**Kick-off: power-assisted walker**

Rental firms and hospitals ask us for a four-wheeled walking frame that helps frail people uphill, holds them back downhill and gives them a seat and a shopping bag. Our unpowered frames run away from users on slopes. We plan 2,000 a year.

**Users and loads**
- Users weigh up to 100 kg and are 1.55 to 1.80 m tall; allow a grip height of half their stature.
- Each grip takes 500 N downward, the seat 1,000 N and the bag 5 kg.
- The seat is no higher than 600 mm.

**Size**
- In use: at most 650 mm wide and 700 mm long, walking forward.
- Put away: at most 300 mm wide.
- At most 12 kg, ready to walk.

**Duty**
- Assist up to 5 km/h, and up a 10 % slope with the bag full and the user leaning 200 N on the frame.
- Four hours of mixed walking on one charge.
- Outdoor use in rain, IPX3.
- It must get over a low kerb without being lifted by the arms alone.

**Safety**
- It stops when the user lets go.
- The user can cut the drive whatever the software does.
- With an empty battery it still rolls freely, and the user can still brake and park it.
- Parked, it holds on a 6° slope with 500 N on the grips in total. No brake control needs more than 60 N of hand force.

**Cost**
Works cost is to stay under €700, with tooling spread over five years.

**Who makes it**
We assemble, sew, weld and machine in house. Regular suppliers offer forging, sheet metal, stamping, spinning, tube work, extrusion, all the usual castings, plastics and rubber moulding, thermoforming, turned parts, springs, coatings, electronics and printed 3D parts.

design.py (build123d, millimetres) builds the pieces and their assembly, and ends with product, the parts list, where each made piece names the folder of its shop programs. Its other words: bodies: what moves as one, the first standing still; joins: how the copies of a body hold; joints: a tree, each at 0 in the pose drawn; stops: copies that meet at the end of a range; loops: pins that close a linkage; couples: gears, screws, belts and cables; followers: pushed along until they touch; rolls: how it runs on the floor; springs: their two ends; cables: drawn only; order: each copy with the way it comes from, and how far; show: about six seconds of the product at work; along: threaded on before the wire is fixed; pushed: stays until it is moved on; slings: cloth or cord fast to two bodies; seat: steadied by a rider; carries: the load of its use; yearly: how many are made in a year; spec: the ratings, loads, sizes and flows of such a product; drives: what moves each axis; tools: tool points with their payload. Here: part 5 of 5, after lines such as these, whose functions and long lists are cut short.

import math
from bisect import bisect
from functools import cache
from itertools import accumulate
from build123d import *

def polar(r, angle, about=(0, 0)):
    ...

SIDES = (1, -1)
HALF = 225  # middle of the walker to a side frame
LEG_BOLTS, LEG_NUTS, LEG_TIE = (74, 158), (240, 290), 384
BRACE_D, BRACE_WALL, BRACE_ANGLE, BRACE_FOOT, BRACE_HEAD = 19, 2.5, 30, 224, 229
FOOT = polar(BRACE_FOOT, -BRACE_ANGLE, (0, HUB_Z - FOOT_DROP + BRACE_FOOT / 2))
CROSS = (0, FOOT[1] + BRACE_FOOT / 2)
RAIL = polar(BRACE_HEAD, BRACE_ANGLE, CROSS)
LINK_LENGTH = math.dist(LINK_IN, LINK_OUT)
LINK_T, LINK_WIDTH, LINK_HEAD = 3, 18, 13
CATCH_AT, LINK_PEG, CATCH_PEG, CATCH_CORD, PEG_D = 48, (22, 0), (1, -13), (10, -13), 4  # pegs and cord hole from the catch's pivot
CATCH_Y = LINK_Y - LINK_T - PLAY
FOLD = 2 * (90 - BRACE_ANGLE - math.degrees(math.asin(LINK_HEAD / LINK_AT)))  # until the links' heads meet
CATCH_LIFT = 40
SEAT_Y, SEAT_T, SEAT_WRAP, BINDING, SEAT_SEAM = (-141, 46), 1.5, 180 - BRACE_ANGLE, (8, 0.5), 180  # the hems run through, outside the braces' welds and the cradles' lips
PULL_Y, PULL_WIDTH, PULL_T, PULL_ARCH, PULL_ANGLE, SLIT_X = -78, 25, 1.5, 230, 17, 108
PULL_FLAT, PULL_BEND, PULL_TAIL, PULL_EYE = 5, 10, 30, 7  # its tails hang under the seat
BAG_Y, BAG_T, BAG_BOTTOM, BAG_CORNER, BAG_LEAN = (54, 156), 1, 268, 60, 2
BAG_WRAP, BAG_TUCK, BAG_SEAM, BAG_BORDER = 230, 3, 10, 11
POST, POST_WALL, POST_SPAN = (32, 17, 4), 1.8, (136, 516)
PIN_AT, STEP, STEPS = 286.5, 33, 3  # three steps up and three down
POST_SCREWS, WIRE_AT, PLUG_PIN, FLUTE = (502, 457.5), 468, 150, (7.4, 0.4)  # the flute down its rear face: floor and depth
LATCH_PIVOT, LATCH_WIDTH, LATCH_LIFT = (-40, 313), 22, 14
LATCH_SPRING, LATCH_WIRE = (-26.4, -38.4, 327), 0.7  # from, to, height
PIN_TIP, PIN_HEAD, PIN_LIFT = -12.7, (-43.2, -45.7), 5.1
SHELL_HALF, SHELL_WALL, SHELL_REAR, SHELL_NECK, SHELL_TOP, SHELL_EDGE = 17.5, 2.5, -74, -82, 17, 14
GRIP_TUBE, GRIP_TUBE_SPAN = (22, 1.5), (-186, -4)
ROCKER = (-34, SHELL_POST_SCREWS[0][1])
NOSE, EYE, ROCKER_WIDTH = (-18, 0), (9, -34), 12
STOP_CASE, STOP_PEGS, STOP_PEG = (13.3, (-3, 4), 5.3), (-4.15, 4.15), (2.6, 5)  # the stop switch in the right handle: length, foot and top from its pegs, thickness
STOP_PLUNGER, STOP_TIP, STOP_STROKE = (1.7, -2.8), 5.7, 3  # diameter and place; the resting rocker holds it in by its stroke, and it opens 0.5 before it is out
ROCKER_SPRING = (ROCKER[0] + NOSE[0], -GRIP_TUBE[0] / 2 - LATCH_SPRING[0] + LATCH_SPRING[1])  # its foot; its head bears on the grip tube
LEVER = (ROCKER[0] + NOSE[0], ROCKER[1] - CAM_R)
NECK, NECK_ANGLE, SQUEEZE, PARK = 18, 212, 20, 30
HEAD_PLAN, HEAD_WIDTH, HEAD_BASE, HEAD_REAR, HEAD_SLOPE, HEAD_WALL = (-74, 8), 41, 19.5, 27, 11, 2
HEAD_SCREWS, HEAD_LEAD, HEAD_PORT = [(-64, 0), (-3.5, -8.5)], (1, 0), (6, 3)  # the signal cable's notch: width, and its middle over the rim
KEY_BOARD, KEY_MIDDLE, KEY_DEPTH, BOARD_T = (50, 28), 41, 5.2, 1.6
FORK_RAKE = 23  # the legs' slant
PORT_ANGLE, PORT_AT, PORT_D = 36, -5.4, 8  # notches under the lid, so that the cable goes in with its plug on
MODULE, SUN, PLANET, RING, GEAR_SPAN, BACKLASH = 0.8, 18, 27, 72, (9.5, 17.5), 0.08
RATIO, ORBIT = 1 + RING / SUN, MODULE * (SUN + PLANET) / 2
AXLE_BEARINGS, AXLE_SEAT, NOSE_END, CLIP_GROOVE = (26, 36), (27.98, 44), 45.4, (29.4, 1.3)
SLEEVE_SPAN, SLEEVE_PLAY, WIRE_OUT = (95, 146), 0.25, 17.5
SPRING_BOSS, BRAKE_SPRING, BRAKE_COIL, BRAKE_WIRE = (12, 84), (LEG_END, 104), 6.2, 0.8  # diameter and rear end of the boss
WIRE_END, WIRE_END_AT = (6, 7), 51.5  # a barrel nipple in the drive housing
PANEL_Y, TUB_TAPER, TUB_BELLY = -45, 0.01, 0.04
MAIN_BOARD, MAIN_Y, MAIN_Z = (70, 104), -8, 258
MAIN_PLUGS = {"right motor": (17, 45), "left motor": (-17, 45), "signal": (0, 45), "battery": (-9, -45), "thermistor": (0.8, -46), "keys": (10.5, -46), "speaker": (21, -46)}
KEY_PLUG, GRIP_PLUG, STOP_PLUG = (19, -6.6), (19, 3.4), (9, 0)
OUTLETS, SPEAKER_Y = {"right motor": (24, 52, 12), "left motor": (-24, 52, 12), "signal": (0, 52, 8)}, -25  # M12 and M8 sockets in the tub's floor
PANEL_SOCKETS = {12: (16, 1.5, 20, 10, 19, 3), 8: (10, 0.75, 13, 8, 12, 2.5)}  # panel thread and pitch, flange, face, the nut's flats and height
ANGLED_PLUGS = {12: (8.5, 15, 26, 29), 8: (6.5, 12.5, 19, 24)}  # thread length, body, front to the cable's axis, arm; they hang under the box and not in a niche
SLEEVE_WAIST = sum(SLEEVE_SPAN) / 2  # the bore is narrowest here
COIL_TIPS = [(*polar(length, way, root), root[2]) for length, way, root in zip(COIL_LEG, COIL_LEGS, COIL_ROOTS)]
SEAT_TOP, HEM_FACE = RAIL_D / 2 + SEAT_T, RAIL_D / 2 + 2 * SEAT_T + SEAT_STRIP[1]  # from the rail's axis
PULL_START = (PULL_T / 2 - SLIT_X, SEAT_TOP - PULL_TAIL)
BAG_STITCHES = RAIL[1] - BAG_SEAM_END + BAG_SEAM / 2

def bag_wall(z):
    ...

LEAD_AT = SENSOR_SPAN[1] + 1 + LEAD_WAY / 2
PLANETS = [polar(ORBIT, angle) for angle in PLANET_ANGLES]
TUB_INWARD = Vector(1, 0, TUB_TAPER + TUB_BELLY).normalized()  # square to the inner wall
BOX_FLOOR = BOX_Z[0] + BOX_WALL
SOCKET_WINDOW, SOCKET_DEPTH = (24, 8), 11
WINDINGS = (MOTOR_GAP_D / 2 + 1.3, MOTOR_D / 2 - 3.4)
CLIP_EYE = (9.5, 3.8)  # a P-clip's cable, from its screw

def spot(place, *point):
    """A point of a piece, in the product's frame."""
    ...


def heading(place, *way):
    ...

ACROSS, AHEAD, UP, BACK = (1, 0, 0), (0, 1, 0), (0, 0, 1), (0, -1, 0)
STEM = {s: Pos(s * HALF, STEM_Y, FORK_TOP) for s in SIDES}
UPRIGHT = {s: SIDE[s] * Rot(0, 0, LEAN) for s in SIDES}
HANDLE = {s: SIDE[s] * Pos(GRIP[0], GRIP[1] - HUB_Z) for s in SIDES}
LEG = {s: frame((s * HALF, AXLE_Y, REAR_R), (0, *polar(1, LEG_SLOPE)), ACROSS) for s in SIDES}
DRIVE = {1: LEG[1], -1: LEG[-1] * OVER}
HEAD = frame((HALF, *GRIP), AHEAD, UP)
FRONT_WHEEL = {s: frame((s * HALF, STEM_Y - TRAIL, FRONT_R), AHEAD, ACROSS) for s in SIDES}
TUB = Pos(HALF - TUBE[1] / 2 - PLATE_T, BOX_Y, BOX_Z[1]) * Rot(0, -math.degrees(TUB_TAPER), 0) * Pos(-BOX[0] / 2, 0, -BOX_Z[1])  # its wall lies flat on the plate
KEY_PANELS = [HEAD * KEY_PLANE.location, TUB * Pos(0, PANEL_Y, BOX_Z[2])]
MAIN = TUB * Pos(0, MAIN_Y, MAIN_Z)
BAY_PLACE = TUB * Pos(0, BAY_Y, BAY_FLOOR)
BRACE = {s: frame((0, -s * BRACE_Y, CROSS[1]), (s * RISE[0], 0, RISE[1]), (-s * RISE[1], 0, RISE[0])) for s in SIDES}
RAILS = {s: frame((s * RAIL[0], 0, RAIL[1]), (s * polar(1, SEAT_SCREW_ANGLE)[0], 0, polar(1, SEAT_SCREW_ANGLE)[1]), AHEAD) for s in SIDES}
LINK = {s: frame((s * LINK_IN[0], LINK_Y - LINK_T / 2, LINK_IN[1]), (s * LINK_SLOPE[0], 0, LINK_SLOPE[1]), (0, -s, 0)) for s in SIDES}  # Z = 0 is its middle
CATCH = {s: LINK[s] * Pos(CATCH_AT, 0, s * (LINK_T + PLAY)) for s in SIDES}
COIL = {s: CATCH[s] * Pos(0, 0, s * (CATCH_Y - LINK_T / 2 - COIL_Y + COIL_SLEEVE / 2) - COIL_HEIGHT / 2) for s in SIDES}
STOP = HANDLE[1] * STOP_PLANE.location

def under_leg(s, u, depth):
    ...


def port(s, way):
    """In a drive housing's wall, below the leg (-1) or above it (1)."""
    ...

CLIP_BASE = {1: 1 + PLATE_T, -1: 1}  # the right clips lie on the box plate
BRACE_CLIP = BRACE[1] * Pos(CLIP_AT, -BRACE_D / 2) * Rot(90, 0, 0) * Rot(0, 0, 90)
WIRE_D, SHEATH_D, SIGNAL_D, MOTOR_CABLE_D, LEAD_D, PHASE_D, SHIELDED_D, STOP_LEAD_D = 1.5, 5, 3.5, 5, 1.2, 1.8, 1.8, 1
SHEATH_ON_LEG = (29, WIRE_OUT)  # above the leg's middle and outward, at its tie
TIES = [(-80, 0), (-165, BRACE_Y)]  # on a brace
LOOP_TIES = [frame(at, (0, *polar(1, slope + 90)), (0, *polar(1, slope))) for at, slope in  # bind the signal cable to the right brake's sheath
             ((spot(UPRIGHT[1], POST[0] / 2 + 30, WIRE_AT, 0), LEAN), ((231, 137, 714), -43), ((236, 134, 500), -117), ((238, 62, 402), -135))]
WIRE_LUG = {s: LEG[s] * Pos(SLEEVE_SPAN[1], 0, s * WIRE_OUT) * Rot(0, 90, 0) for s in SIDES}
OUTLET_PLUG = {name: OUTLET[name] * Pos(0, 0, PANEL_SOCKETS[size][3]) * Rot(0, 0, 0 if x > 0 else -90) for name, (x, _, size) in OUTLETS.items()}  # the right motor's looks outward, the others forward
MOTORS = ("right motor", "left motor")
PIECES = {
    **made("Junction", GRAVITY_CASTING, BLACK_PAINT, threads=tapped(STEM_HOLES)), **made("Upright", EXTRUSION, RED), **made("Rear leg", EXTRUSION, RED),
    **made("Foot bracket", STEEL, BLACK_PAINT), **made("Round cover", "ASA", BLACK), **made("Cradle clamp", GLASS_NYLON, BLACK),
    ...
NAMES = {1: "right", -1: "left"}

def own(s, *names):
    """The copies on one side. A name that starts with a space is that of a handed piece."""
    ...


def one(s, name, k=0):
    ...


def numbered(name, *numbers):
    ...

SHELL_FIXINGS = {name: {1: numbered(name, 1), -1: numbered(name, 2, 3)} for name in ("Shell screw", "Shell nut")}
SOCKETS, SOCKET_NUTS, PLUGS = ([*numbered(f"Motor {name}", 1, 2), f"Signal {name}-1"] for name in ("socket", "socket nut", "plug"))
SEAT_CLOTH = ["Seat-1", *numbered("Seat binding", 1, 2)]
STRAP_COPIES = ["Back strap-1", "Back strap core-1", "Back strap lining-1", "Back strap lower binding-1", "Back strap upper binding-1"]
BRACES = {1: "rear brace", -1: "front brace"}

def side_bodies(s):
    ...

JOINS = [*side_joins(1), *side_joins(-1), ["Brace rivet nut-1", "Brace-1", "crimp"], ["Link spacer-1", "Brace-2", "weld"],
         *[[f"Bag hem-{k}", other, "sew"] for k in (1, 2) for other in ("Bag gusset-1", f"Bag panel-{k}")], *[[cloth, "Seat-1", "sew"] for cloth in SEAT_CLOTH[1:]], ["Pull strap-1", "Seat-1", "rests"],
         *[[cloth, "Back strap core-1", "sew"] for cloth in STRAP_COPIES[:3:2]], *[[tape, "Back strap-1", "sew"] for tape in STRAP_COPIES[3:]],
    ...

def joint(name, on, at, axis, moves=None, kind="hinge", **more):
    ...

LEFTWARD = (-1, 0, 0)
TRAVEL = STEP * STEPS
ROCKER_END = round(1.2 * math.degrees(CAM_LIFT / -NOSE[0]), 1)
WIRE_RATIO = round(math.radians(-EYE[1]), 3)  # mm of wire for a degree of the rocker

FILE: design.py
def side_joints(s):
    side = NAMES[s]
    frame_, handle = f"{side} frame", f"{side} handle"
    return [
        joint(f"{side} link", frame_, spot(LINK[s], LINK_LENGTH, 0, 0), AHEAD),
        joint(f"{side} catch", f"{side} link", spot(CATCH[s], 0, 0, 0), (0, -s, 0), range=[0, CATCH_LIFT]),
        joint(f"{side} latch", frame_, spot(UPRIGHT[s], *LATCH_PIVOT, 0), LEFTWARD, range=[0, LATCH_LIFT]),
        joint(f"{side} height pin", frame_, spot(UPRIGHT[s], PIN_TIP, PIN_AT, 0), heading(UPRIGHT[s], -1, 0, 0), kind="slide", range=[0, PIN_LIFT + 0.5]),
        joint(handle, frame_, spot(UPRIGHT[s], 0, PIN_AT, 0), heading(UPRIGHT[s], 0, 1, 0), kind="slide", range=[-TRAVEL, TRAVEL], after={f"{side} latch": LATCH_LIFT, f"{side} height pin": PIN_LIFT},
              holds_by=own(s, "Height pin", "Post")),
        joint(f"{side} lever", handle, spot(HANDLE[s], *LEVER, 0), LEFTWARD, range=[-PARK, SQUEEZE], holds_by=[one(s, "Rocker roller"), one(s, "Brake lever")]),
        joint(f"{side} rocker", handle, spot(HANDLE[s], *ROCKER, 0), LEFTWARD, range=[0, ROCKER_END]),
        joint(f"{side} brake", frame_, spot(LEG[s], SLEEVE_WAIST, 0, 0), heading(LEG[s], *LEFTWARD), kind="slide", range=[0, round(WIRE_RATIO * ROCKER_END, 1)]),
        joint(f"{side} caster", frame_, spot(STEM[s], 0, 0, 0), UP),
        joint(f"{side} front wheel", f"{side} caster", spot(FRONT_WHEEL[s], 0, 0, 0), LEFTWARD),
        joint(f"{side} rear wheel", frame_, spot(DRIVE[s], 0, 0, AXLE_BEARINGS[1]), LEFTWARD),
        joint(f"{side} rotor", frame_, spot(DRIVE[s], 0, 0, 0), LEFTWARD),
        *[joint(f"{side} planet {k + 1}", f"{side} rear wheel", spot(DRIVE[s], *at, sum(GEAR_SPAN) / 2), LEFTWARD) for k, at in enumerate(PLANETS)],
    ]


JOINTS = [joint("right foot", "right frame", (FOOT[0], 0, FOOT[1]), AHEAD, "front brace"),
          joint("fold", "front brace", (0, 0, CROSS[1]), BACK, "rear brace", range=[0, round(FOLD, 1)], lifted=True, after={"right catch": CATCH_LIFT, "left catch": CATCH_LIFT}, holds_by=own(1, "Lock catch", " stud")),
          joint("left foot", "rear brace", (-FOOT[0], 0, FOOT[1]), AHEAD, "left frame"), *side_joints(1), *side_joints(-1),
          joint("right stop plunger", "right handle", spot(STOP, STOP_PLUNGER[1], STOP_TIP, 0), heading(STOP, *AHEAD), kind="slide", range=[0, STOP_STROKE])]


def side_stops(s):
    stops = [("catch", 0, own(s, "Lock catch", "Link peg")), ("catch", CATCH_LIFT, own(s, "Lock catch", "Link peg")), ("latch", 0, own(s, "Latch", "Collar")), ("latch", LATCH_LIFT, own(s, "Latch", "Collar")),
             ("handle", -TRAVEL, [one(s, "Post plug"), one(s, "Junction bolt")]), ("handle", TRAVEL, own(s, "Post plug", "Collar screw")),
             ("lever", -PARK, own(s, "Brake lever", "Right shell")), ("lever", SQUEEZE, own(s, "Brake lever", "Right shell"))]
    return [{"joint": f"{NAMES[s]} {name}", "at": at, "between": pair} for name, at, pair in stops]


def side_couples(s):
    side = NAMES[s]
    return [{"follows": f"{side} rotor", "drive": f"{side} rear wheel", "ratio": RATIO, "planet": True, "between": [one(s, "Sun shaft"), one(s, "Planet")]},
            *[{"follows": f"{side} planet {k + 1}", "drive": f"{side} rear wheel", "ratio": -RING / PLANET, "planet": True, "between": [copy, one(s, "Ring gear")]} for k, copy in enumerate(own(s, "Planet"))],
            {"follows": f"{side} brake", "drive": f"{side} rocker", "ratio": WIRE_RATIO, "cable": True}]  # the shoe touches after 1.5 mm of the 6, and then sinks into the tread


def side_springs(s):
    side = NAMES[s]
    ends = [("Lock spring", "link", spot(COIL[s], *COIL_TIPS[0]), "catch", spot(COIL[s], *COIL_TIPS[1])),
            ("Latch spring", "frame", spot(UPRIGHT[s], LATCH_SPRING[0], LATCH_SPRING[2], 0), "latch", spot(UPRIGHT[s], *LATCH_SPRING[1:], 0)),
            ("Rocker spring", "handle", spot(HANDLE[s], ROCKER_SPRING[0], -GRIP_TUBE[0] / 2, 0), "rocker", spot(HANDLE[s], *ROCKER_SPRING, 0)),
            ("Brake spring", "frame", spot(DRIVE[s], BRAKE_SPRING[0], 0, WIRE_OUT), "brake", spot(DRIVE[s], BRAKE_SPRING[1], 0, WIRE_OUT))]
    return [{"copy": one(s, name), "from": [f"{side} {a}", start], "to": [f"{side} {b}", end]} for name, a, start, b, end in ends]


def cable(d, finish, *runs):
    """Each run is a body and its points; a point may come with its direction, or else takes that from its neighbours."""
    stations = [(body, *(point if isinstance(point[0], (list, tuple)) else (point, None))) for body, *points in runs for point in points]
    through = []
    for k, (body, point, way) in enumerate(stations):
        before, after = (Vector(stations[min(max(k + step, 0), len(stations) - 1)][1]) - Vector(point) for step in (-1, 1))
        along = Vector(way) if way else (after.normalized() if after.length else after) - (before.normalized() if before.length else before)
        through.append([body, list(point), [round(v, 3) for v in along.normalized()]])
    return {"d": d, "finish": finish, "through": through}


def at(place, point, way):
    return spot(place, *point), heading(place, *way)


DOWN = (0, 0, -1)
ON_SHEATH = [at(tie, (0, 0, 0), UP) for tie in LOOP_TIES]
ON_SIGNAL = [at(tie, ((SHEATH_D + SIGNAL_D) / 2, 0, 0), UP) for tie in LOOP_TIES]
SHEATH_LOOP = {1: [ON_SHEATH[0], (227, 56, 755), ON_SHEATH[1], (233, 171, 656), (239, 164, 572), *ON_SHEATH[2:]],
               -1: [at(UPRIGHT[-1], (POST[0] / 2 + 10, WIRE_AT, 0), ACROSS), (-226, 46, 757), (-228, 118, 719), (-230, 144, 661), (-232, 133, 593), (-234, 97, 524), (-238, 44, 424)]}
SIGNAL_LOOP = [at(HEAD, (HEAD_PLAN[1] + 2, 0, HEAD_BASE + HEAD_PORT[1]), ACROSS), at(HEAD, (28, 0, 3), (0.2, 0, -1)), at(HEAD, (34, 0, -32), (0.2, 0, -1)), ON_SIGNAL[0], (227, 57, 761), ON_SIGNAL[1], (233, 176, 657), (239, 168, 571), *ON_SIGNAL[2:], (200, 40, 372), (172, 40, 315), (169, 24, 256), (169, -12, 228)]
SERVICE_LOOP = [((146, 6, 220), AHEAD), ((146, 32, 246), UP), ((149, 6, 272), BACK), ((158, -21, 296), (0.3, 0, 1)), (166, -18, 322)]  # of the left motor's cable; the fold takes 30 mm of it
PLUG_TOP = 14  # of a plug on the main board


def main_plug(name, way, pole=0):
    x, y = MAIN_PLUGS[name]
    return at(MAIN, (x + pole, y, PLUG_TOP), (0, 0, way))


def key_plug(k, way, place=KEY_PLUG):
    return at(KEY_PANELS[k], (*place, -KEY_DEPTH - BOARD_T), (0, 0, way))


def to_outlet(name, pole=0, row=0):
    """From a plug on the main board, over in a bow and down to a socket's tail."""
    (x, y, size), (plug_x, plug_y) = OUTLETS[name], MAIN_PLUGS[name]
    bow = at(TUB, ((x + plug_x) / 2 + pole, (y + plug_y + MAIN_Y) / 2, MAIN_Z + PLUG_TOP + 9 + row), AHEAD)
    return [at(MAIN, (plug_x + pole, plug_y - row, PLUG_TOP), UP), bow, at(TUB, (x + pole, y + row, BOX_FLOOR + 2 + PANEL_SOCKETS[size][3]), DOWN)]


def out_of_plug(name):
    reach, _, turn, arm = ANGLED_PLUGS[OUTLETS[name][2]]
    return at(OUTLET_PLUG[name], (arm, 0, turn - reach), ACROSS)


def down_the_leg(s):
    clip = (spot(under_leg(s, LEG_NUTS[1], CLIP_BASE[s]), CLIP_EYE[0], 0, CLIP_EYE[1]), heading(LEG[s], -1, 0, 0))
    return [clip, spot(LEG[s], 235, -38, s * 11), spot(LEG[s], 165, -54, s * 10), spot(LEG[s], 95, -48, s * 7), at(port(s, -1), (0, 0, 10), DOWN), at(port(s, -1), (0, 0, -5), DOWN)]


def backward(points):
    return [(point, [-v for v in way]) for point, way in points[::-1]]

def side_cables(s):
    side = NAMES[s]
    frame_, handle = f"{side} frame", f"{side} handle"
    down = heading(LEG[s], -1, 0, 0)
    x = s * (HALF + WIRE_OUT)
    inside = lambda r, angle, z: spot(DRIVE[s], *polar(r, -s * angle), z)
    sheath = [(handle, at(UPRIGHT[s], (POST_WALL - POST[0] / 2, WIRE_AT, 0), ACROSS), *SHEATH_LOOP[s][:3]),  # its ferrule bears on the post's rear wall
              (frame_, *SHEATH_LOOP[s][3:], (x, 8, 361), (x, -29, 342), at(LEG[s], (LEG_TIE, SHEATH_ON_LEG[0], s * WIRE_OUT), (-1, -0.2, 0)), (x, -116, 253)), (f"{side} brake", (spot(WIRE_LUG[s], 0, 0, 45), down), (spot(WIRE_LUG[s], 0, 0, 22), down))]
    return [
        cable(SHEATH_D, "black rubber", *sheath),  # lined with PTFE
        cable(WIRE_D, "stainless steel", (f"{side} rocker", spot(HANDLE[s] * Pos(*ROCKER), EYE[0] + 2.5, EYE[1], 0)), (handle, spot(UPRIGHT[s], -POST[0] / 2, WIRE_AT, 0)), *sheath,
              (f"{side} brake", spot(DRIVE[s], BRAKE_SPRING[1], 0, WIRE_OUT)), (frame_, spot(DRIVE[s], WIRE_END_AT, 0, WIRE_OUT))),
        cable(2, "black cord", (f"{side} catch", spot(CATCH[s], *CATCH_CORD, s * LINK_T / 2)), (BRACES[s], (s * 121, CATCH_Y - 22, 476), (s * SLIT_X, PULL_Y, RAIL[1] + PULL_START[1] + PULL_EYE))),  # knotted in both eyes
        cable(1, "black cord", (BRACES[s], *[(s * SEAT_SEAM, y, RAIL[1] + SEAT_TOP + 0.3) for y in (SEAT_Y[0] + BINDING[0], SEAT_Y[1] - BINDING[0])])),  # the row of stitches beside the rail
        cable(1, "black cord", (BRACES[s], *[(s * (bag_wall(BAG_STITCHES) + BAG_T + 0.3), y, BAG_STITCHES) for y in (BAG_Y[0] + BAG_SEAM, BAG_Y[1] - BAG_SEAM)])),  # and that which closes the bag's sleeve
        cable(PHASE_D, "red plastic", (frame_, inside(39.3, PORT_ANGLE, PORT_AT), inside(39.5, PORT_ANGLE + 5, -8), inside(37, PORT_ANGLE + 11, -10.5), inside(WINDINGS[1], PORT_ANGLE + 16, -10.5))),
        cable(LEAD_D, "white plastic", (frame_, inside(39.3, PORT_ANGLE, PORT_AT), inside(39.5, PORT_ANGLE - 5, -8.5), inside(37, PORT_ANGLE - 11, -12), inside(WINDINGS[1] - 1, PORT_ANGLE - 16, -12.6))),
    ]


def on_tube(s, tie, way):
    return at(BRACE[s], (*tie, (BRACE_D + MOTOR_CABLE_D) / 2), (way, 0, 0))


# Supply rails
#   21.6 V (25.2 V full), 20 A fuse: from the keyed battery through its socket, two 1.5 mm2 leads and an XT30 plug to the main board; a third lead, on a plug of its own, is its thermistor's.
#     It feeds both three-phase bridges (3 A steady, 8 A peak each, 16 A in all) and the step-down converter.
#     The pack is lifted out and charged on its own charger. When it is full, braking shorts the windings instead of charging it.
#   3.3 V, 0.6 A: from that converter. It feeds the processor, the six-axis motion sensor, the amplifier, both key boards and, through switch Q1, the Hall sensors.
# Right and left motor: bridges U5 and U6, by short leads to the M12 sockets under the box, and on by a Ø5 cable with three phases of 0.75 mm2 and five Hall leads. The left cable crosses on the braces.
#   At 0.14 N m an ampere and 5 to 1, a wheel gets 2 N m at 3 A and 5 N m at 8 A; 6 km/h takes 15 V.
# Hall sensors (the encoders): timer inputs of the processor, in the same cables.
# Grip sensor, in the right grip: touch input of the head's key board, by a shielded Ø1.8 lead. The board drives the shield and the guard layer, so that tube, screws and lead add nothing to the reading.
# Key boards: serial ports of the processor, by the Ø3.5 signal cable of five cores and its M8 socket (head) and a Ø3 lead of four (box). Loudspeaker: the amplifier, by two Ø1.2 leads.
# Drives, head and box each come off with their plugs on.
# Stop: the right brake lever is the stop button. Its resting rocker holds the stop switch shut, which passes 3.3 V by its two Ø1 leads, the head's key board and the signal cable's fifth core to gate U10.
#   Squeezing or parking that lever, a broken lead, or 30 ms without a pulse from the processor at monostable U9 raises DRVOFF of both bridges, whatever the firmware does.
#   The switch opens late in the lever's stroke, so that the motors brake until the shoe holds.
# There is no powered brake, so that the walker rolls with a flat pack. With the right grip released the processor holds both wheels still by their Hall sensors; the hand brakes work without power.
#   The assist ends at a tenth of the charge, and the loudspeaker then warns the user to park; the rest is kept for holding the wheels.
CABLES = [
    *side_cables(1), *side_cables(-1),
    cable(MOTOR_CABLE_D, "black rubber", ("right frame", out_of_plug("right motor"), *down_the_leg(1))),
    cable(MOTOR_CABLE_D, "black rubber", ("right frame", out_of_plug("left motor"), *SERVICE_LOOP),
          ("front brace", *[on_tube(-1, tie, 1) for tie in TIES[::-1]]),
          ("rear brace", (22, -26, CROSS[1] + 8), (0, -29, CROSS[1] + 13), (spot(BRACE_CLIP, CLIP_EYE[0], 0, CLIP_EYE[1] + 1), heading(BRACE[1], -1, 0, 0)), *[on_tube(1, tie, -1) for tie in TIES]),
          ("left frame", (-178, -30, 332), (-200, -62, 305), (-205, -54, 250), (-222, -62, 220), *down_the_leg(-1))),
    cable(SIGNAL_D, "black rubber", ("right handle", key_plug(0, -1), at(HEAD, (1, 0, HEAD_BASE + HEAD_PORT[1]), ACROSS), *SIGNAL_LOOP[:6]), ("right frame", *SIGNAL_LOOP[6:], *backward([out_of_plug("signal")]))),
    cable(SHIELDED_D, "black rubber", ("right handle", at(HANDLE[1], (LEAD_AT - 3, 0, GRIP_TUBE[0] / 2 - 0.8), (1, 0, -1)), at(HANDLE[1], (LEAD_AT + 16, 5.5, 1), ACROSS), at(HANDLE[1], (GRIP_TUBE_SPAN[1] - 3, 5.5, -1), ACROSS),
                                       at(HANDLE[1], (HEAD_LEAD[0] - 1, SHELL_TOP - 3, -1.2), AHEAD), at(HEAD, (HEAD_LEAD[0] - 3, 2.6, HEAD_BASE + 1.5), (-1, 0.6, 1)), key_plug(0, 1, GRIP_PLUG))),
    *[cable(STOP_LEAD_D, f"{colour} plastic", ("right handle", at(STOP, (STOP_CASE[0] / 2, 0, z), ACROSS), at(HANDLE[1], (-19.5, -22, z), (-0.1, 1, 0)), at(HANDLE[1], (-11, -13.5, z), ACROSS),
                                               at(HANDLE[1], (HEAD_LEAD[0] + 2, -5, 1 + z), AHEAD), at(HANDLE[1], (HEAD_LEAD[0] + 1, SHELL_TOP - 3, 1 + z), AHEAD), at(HEAD, (-6, -z, HEAD_BASE + 1.2), (-1, 0, 0)),
                                               at(HEAD, (-17, -z, HEAD_BASE + 1.2), (-1, 0, 0)), key_plug(0, 1, (STOP_PLUG[0], STOP_PLUG[1] - z)))) for z, colour in ((-0.5, "blue"), (0.5, "black"))],
    *[cable(PHASE_D, "red plastic", ("right frame", *to_outlet(name, 3 * k))) for name in MOTORS for k in (-1, 0, 1)],
    *[cable(LEAD_D, "white plastic", ("right frame", *to_outlet(name, 0, 2))) for name in OUTLETS],
    *[cable(d, f"{colour} plastic", ("right frame", at(BAY_PLACE, (8 * k, 0, -SOCKET_DEPTH), DOWN), spot(TUB, 6 * k - 3, -10, MAIN_Z + 24), spot(TUB, 6 * k - 6, -40, MAIN_Z + 28), main_plug(plug, -1, pole)))
      for k, d, colour, plug, pole in ((-1, 2.4, "red", "battery", -2.5), (0, 2.4, "black", "battery", 2.5), (1, LEAD_D, "white", "thermistor", -1))],
    cable(3, "grey plastic", ("right frame", key_plug(1, -1), spot(TUB, 15, PANEL_Y - 6, 320), main_plug("keys", -1))),
    *[cable(LEAD_D, f"{colour} plastic", ("right frame", spot(TUB, 6 + k, SPEAKER_Y + k, BOX_FLOOR + 6.5), spot(TUB, 18 + k, -52, BOX_FLOOR + 6), spot(TUB, 20 + k, -62.5, MAIN_Z),
                                          spot(TUB, 21 + k, -60, MAIN_Z + PLUG_TOP + 6), main_plug("speaker", -1, k))) for k, colour in ((-1, "red"), (1, "black"))],
]


def put(copies, way=None, travel=30, **more):
    step = {"put": [copies] if isinstance(copies, str) else list(copies), **more}
    return {**step, "from": list(way), "travel": travel} if way else step


def group(name, *steps):
    return {"group": name, "steps": list(steps)}


def side_order(s):
    """Builds one side frame with its drive, caster and handle. Stem, axle screw, hub screw, wheel screws and lid screws go in with thread-locker; gears and rollers are greased."""
    side = NAMES[s]
    of = lambda *names: own(s, *names)
    ready = lambda name: f"@{side} {name}"
    out, inward = (s, 0, 0), (-s, 0, 0)
    up_leg, down_leg, over_leg, under = (heading(LEG[s], *way) for way in (ACROSS, LEFTWARD, AHEAD, BACK))
    up_post, down_post, behind = (heading(UPRIGHT[s], *way) for way in (AHEAD, BACK, LEFTWARD))
    pair = lambda kind, k: [one(s, f"{kind} {ring} ring", k) for ring in ("inner", "outer")]
    screws, nuts = SHELL_FIXINGS["Shell screw"][s], SHELL_FIXINGS["Shell nut"][s]
    drive = [
        group(f"{side} carrier", put(of("Axle")), put(pair("Pilot", 0), inward), put(of("Planet pin"), inward), put(of("Planet sleeve"), inward), put(of("Planet"), inward), put(of("Carrier ring"), inward)),
        group(f"{side} rotor", put(of("Sun shaft")), put(of("Rotor hub"), inward), put(of("Motor rotor"), out, 40), put(pair("Rotor", 0), inward)),
        group(f"{side} lid", put(of("Drive lid")), put(of("Wave washer"), out), put(of("Lid gasket"), out)),
        group(f"{side} rear wheel", put(of("Rear wheel")), put(of("Rear tyre"), in_place="poured")),  # injected and vulcanised on the wheel
        group(f"{side} drive", put(of("Drive housing")), put(pair("Axle", 1), inward, 60), put(of("Axle spacer"), inward, 60), put(pair("Axle", 0), inward, 60), put(of("Bore circlip"), inward, 60),
              put(of("Ring gear"), inward, 40), put(ready("carrier"), inward, 80), put(of("Hub key"), heading(DRIVE[s], *ACROSS)), put(of("Wheel hub"), out), put(of("Hub washer"), out), put(of("Hub screw"), out),
              put(of("Motor stator", "Motor windings", "Motor Hall sensors"), inward), put(of("Motor grommet", "Blind grommet"), inward), put(of("Motor cable tie"), in_place="tied"),
              put(ready("rotor"), inward, 50), put(ready("lid"), inward), put(of("Lid screw"), inward), put(of("Wire end"), out)),
    ]
    between_legs = [[0, 0, -40], [0, *polar(140, -90 - FORK_RAKE)]]
    caster = [
        *[group(f"{side} wheel bearing {k + 1}", put(pair("Wheel", k)), put(one(s, "Fork spacer", k), way)) for k, way in enumerate((ACROSS, LEFTWARD))],  # the inner ring stands on a hollow anvil
        group(f"{side} front wheel", put(of("Front wheel")), put(of("Front tyre"), in_place="poured"), put(ready("wheel bearing 1"), ACROSS), put(ready("wheel bearing 2"), LEFTWARD)),  # a tube presses on the outer ring
        group(f"{side} caster", put(of("Fork")), put(pair("Swivel", 1), UP), put(of("Fork cap"), UP), put(of("Stem"), UP, 60),
              *[put(copies, path=between_legs) for copies in (of("Swivel spacer"), pair("Swivel", 0), of("Stem circlip"))],
              put(ready("front wheel"), (0, *polar(1, -90 - FORK_RAKE)), 150), put(of("Axle sleeve"), ACROSS, 80), put(of("Axle washer"), LEFTWARD), put(of("Axle screw"), LEFTWARD)),
    ]
    handle = [
        group(f"{side} post", put(of("Post")), put(of("Post plug"), down_post, 50), put(of("Plug pin"), out)),
        group(f"{side} latch", put(of("Latch")), put(of("Height pin"), out), put(of("Latch spring"), heading(UPRIGHT[s], *ACROSS))),
        group(f"{side} grip", put(of("Grip tube")), *([put("Grip sensor-1", BACK, 90)] if s > 0 else []), put(of("Grip"), BACK, 120), put(of("Grip screw"), inward)),
        group(f"{side} rocker", put(of("Rocker")), put(of("Rocker pin"), out), put(one(s, "Rocker roller"), ACROSS), put(one(s, "Rocker roller", 1), LEFTWARD),
              put(of("Wire nipple"), out), put(of("Rocker spring"), UP)),
    ]
    cradle = group(f"{side} cradle", put(of(" cradle")), put(of("Lug sleeve"), AHEAD))
    steps = [
        put(of("Junction")), put(of("Upright"), up_post, 50), put(of("Rear leg"), down_leg, 50), put(of("Foot bracket"), inward), put(of("Junction bolt"), inward, 50), put(of("Junction nut"), out),
        put(of("Leg rivet nut"), under), put(of(" sleeve"), down_leg, 100), put(of("Brake spring"), down_leg, 40),
        put(ready("drive"), down_leg, 120), put(of("Leg bolt"), over_leg, 60), put(of("Leg nut"), under), put(ready("rear wheel"), out, 50), put(of("Wheel screw"), out), put(of("Wheel cap"), out),
        put(of("Adjuster"), up_leg), put(ready("cradle"), inward), put(of("Cradle clamp"), out), put(of("Cradle screw"), out), put(of("Cover sleeve"), out), put(of("Round cover"), out),
        put(ready("caster"), DOWN), put(ready("post"), up_post, 200), put(of("Collar"), up_post, 260), put(of("Collar screw"), behind), put(ready("latch"), behind, 50), put(of("Latch screw"), inward, 40),
        put(of("Latch nut"), out), put(of("Right shell"), ACROSS), *([put(["Stop switch-1", "Stop plunger-1"], LEFTWARD, 40)] if s > 0 else []),
        put(of("Lever pin"), LEFTWARD, 40), put(of("Brake lever"), LEFTWARD, 40), put(ready("rocker"), LEFTWARD, 40), put(ready("grip"), LEFTWARD, 70),
        put(of("Left shell"), LEFTWARD), put(screws, inward, 50), put(nuts, out),
    ]
    return [*drive, *caster, *handle, cradle, *([group("left side", *steps)] if s < 0 else steps)]


def brace_group(s):
    along = heading(BRACE[s], *ACROSS)
    return group(BRACES[s], put(own(s, "Brace")), put(own(s, "Cross bush"), BACK), put(own(s, "Seat rail"), along), put(own(s, "Foot tube"), [-v for v in along]), *([put("Link spacer-1", BACK)] if s < 0 else []),
                 put(one(s, "Pivot bush"), AHEAD), put(one(s, "Pivot bush", 1), BACK), put(one(s, "Cross saddle"), (0, s, 0)), put(one(s, "Cross saddle", 1), (0, -s, 0)))


def link_order(s):
    side = NAMES[s]
    return [group(f"{side} catch", put(own(s, "Lock catch")), put(own(s, "Catch peg"), BACK)),
            group(f"{side} link", put(own(s, "Link")), put(own(s, "Link peg"), BACK), put(own(s, "Catch bolt"), AHEAD), put(f"@{side} catch", BACK), put(one(s, "Link bush", 2), BACK), put(own(s, "Spring sleeve"), BACK),
                  put(own(s, "Lock spring"), BACK), put(own(s, "Catch nut"), BACK)),
            put(own(s, " link bolt"), AHEAD, 65), put(own(s, "Lug bolt"), AHEAD, 25), *([put("Link washer-1", BACK, 40)] if s > 0 else []), put(f"@{side} link", BACK),
            put(own(s, "Link bush")[:2], BACK), put(own(s, "Link nut"), BACK), put(own(s, " stud"), BACK, 40), put(own(s, " stud bolt"), BACK, 70), put(own(s, "Stud nut"), AHEAD)]


def key_steps(k):
    normal = heading(KEY_PANELS[k], *UP)
    below = [-v for v in normal]
    return [put(("Head film-1", "Box film-1")[k], normal), put(f"Key board-{k + 1}", heading((HEAD, TUB)[k], *DOWN), 80), put(numbered("Key board screw", 2 * k + 1, 2 * k + 2), below, 10 + 70 * k)]


TUB_UP, TUB_DOWN, UNDER_LEG = heading(TUB, *UP), heading(TUB, *DOWN), heading(LEG[1], *BACK)
ORDER = [
    *side_order(1), *side_order(-1), brace_group(1), brace_group(-1),
    group("seat", put("Seat-1"), put("Seat binding-1", BACK), put("Seat binding-2", AHEAD), put("Pull strap-1", UP, 40)),
    group("cross", put("@rear brace"), put("Cross spacer-1", BACK), put("Cross bolt-1", BACK, 70), put("@front brace", AHEAD, 50), put("Cross nut-1", AHEAD),
          put("Brace rivet nut-1", BACK), put("Brace clip-1", BACK), put("Brace clip screw-1", BACK), put("@seat", BACK, 200),
          put(numbered("Seat strip", 1, 2), BACK, 200), *[put(own(s, "Seat screw"), heading(RAILS[s], *ACROSS)) for s in SIDES]),
    put("@cross", path=[[0, 0, 16], [-50, 0, 0]]), put("@left side", path=[[0, 0, -16], [-50, 0, 0]]),  # each rail drops into its cradle
    put(numbered("Foot bolt", 1, 2), AHEAD, 80), put(numbered("Foot nut", 1, 2), BACK), *link_order(1), *link_order(-1),
    # The grip's lead is long enough to be plugged in while the head lies beside the handle; the slack goes back into the handle housing.
    group("head", put("Key head-1"), *key_steps(0), put("Head grommet-1", DOWN), put("Signal cable tie-1", in_place="tied"), put("Head bracket-1", DOWN), put(numbered("Head screw", 1, 2), DOWN, 40)),
    put("@head", UP, 40), put(numbered("Bracket screw", 1, 2), ACROSS, 60), put(numbered("Bracket nut", 1, 2), LEFTWARD),
    group("hood", put("Hood-1"), put(numbered("Box insert", 1, 2), heading(TUB, *ACROSS)), put(numbered("Box insert", 3, 4), heading(TUB, *LEFTWARD)), *key_steps(1), put("Socket gasket-1", TUB_UP, 80), put("Battery socket-1", TUB_UP, 80)),
    group("box", put("Box plate-1"), put(numbered("Plate stud", 1, 2, 3), ACROSS), put("Tub-1", LEFTWARD), put(numbered("Tub nut", 1, 2, 3), LEFTWARD, 15), put(SOCKETS, TUB_UP, 90),
          put(SOCKET_NUTS, TUB_DOWN), put("Loudspeaker-1", TUB_UP, 80), put("Main board-1", path=[[-3, 0, 0], [0, 0, 80]]), put(numbered("Main board screw", 1, 2, 3, 4), TUB_UP, 80), put("@hood", TUB_UP, 40),
          put(numbered("Box screw", 1, 2), heading(TUB, *ACROSS)), put(numbered("Box screw", 3, 4), heading(TUB, *LEFTWARD)), put(numbered("Access plug", 1, 2, 3), heading(TUB, *-TUB_INWARD))),
    put("@box", LEFTWARD, 40), put(PLUGS, TUB_DOWN), put(numbered("Leg clip", 1, 2), UNDER_LEG), put([*numbered("Leg clip screw", 1, 2), "Plate screw-1"], UNDER_LEG),
    put([*numbered("Cable tie", 1, 2, 3, 4), *numbered("Leg tie", 1, 2), *numbered("Loop tie", 1, 2, 3, 4)], in_place="tied"),
    put("Battery-1", TUB_UP, 65), put("Battery lid-1", TUB_UP, 40),
    *[group(f"bag end {k}", put(f"Bag hem-{k}"), put(f"Bag panel-{k}", way)) for k, way in ((1, BACK), (2, AHEAD))],
    group("bag", put("Bag gusset-1"), put("@bag end 1", AHEAD), put("@bag end 2", BACK)), put("@bag", AHEAD, 130),
    put(numbered("Rail cap", 1, 3), BACK), put(numbered("Rail cap", 2, 4), AHEAD),
    group("back strap", put("Back strap core-1"), put("Back strap-1", UP, 80), put("Back strap lining-1", UP, 80), put(STRAP_COPIES[3], DOWN), put(STRAP_COPIES[4], UP)),
    put("@back strap", AHEAD, 100),
    *[step for s in SIDES for step in (put(own(s, "Strap screw"), (-s, 0, 0), 60), put(own(s, "Strap washer"), (s, 0, 0)), put(own(s, "Strap nut"), (s, 0, 0)))],
]


def both(name, value):
    return {f"{side} {name}": value for side in NAMES.values()}


product = {
    "name": "Power-assisted rollator",
    "yearly": 2000,
    "pieces": PIECES,
    "bodies": {**side_bodies(1), **side_bodies(-1)},
    "joins": JOINS,
    "joints": JOINTS,
    "loops": [{"between": [f"{NAMES[s]} link", BRACES[s]], "at": spot(LINK[s], 0, 0, 0), "axis": list(AHEAD)} for s in SIDES],
    "stops": [{"joint": "fold", "at": 0, "between": own(1, "Seat rail", " cradle")}, {"joint": "fold", "at": round(FOLD, 1), "between": numbered("Link", 1, 2)}, *side_stops(1), *side_stops(-1)],
    "couples": [*side_couples(1), *side_couples(-1)],
    "followers": [follower for s in SIDES for follower in ({"joint": f"{NAMES[s]} rocker", "between": [one(s, "Rocker roller"), one(s, "Brake lever")], "toward": -1},
                                                           {"joint": f"{NAMES[s]} height pin", "between": own(s, "Height pin", "Latch"), "pushed": True})]
    + [{"joint": "right stop plunger", "between": ["Stop plunger-1", "Rocker-1"], "toward": 1}],
    "springs": [*side_springs(1), *side_springs(-1)],
    "slings": [  # each is listed with one body, though it is fast to both
               *[[copy, *BRACES.values()] for copy in (*SEAT_CLOTH, "Bag gusset-1")], *[[copy, "right handle", "left handle"] for copy in STRAP_COPIES[:3]]],
    "drives": [{"joint": f"{NAMES[s]} rear wheel", "by": own(s, "Motor stator", "Motor rotor"), "rated": 2, "peak": 5, "speed": 1260} for s in SIDES],
    "tools": [{"on": "Bag gusset-1", "at": [0, sum(BAG_Y) / 2, BAG_BOTTOM + BAG_T], "payload_kg": 5}],
    "rolls": {"along": list(AHEAD), "wheels": [[f"{NAMES[s]} {end.lower()} wheel", one(s, f"{end} tyre")] for s in SIDES for end in ("Rear", "Front")]},
    "cables": CABLES,
    "order": ORDER,
    "show": [{"move": {"roll": 500}, "seconds": 2}, {"move": both("lever", SQUEEZE), "seconds": 0.4}, {"move": both("lever", 0), "seconds": 0.3},
             {"move": {**both("caster", 180), "roll": 250}, "seconds": 1.2}, {"move": both("caster", 0), "seconds": 0.5},
             {"move": both("latch", LATCH_LIFT), "seconds": 0.2}, {"move": both("handle", TRAVEL), "seconds": 0.6}, {"move": both("handle", 0), "seconds": 0.5}, {"move": both("latch", 0), "seconds": 0.2},
             {"move": both("catch", CATCH_LIFT), "seconds": 0.2}, {"move": {"fold": round(FOLD, 1)}, "seconds": 1.3}],
    "carries": [{"on": ["Seat-1"], "newtons": 1000}, {"on": ["Bag gusset-1"], "newtons": 50}],
    "seat": "Seat-1",
    "spec": {"grams": 10700, "volts": 21.6, "watts": 90, "ip": 3, "run_hours": 4, "use": "outdoor", "loads": [{"on": one(s, "Grip"), "newtons": 500, "way": list(DOWN)} for s in SIDES]},
}
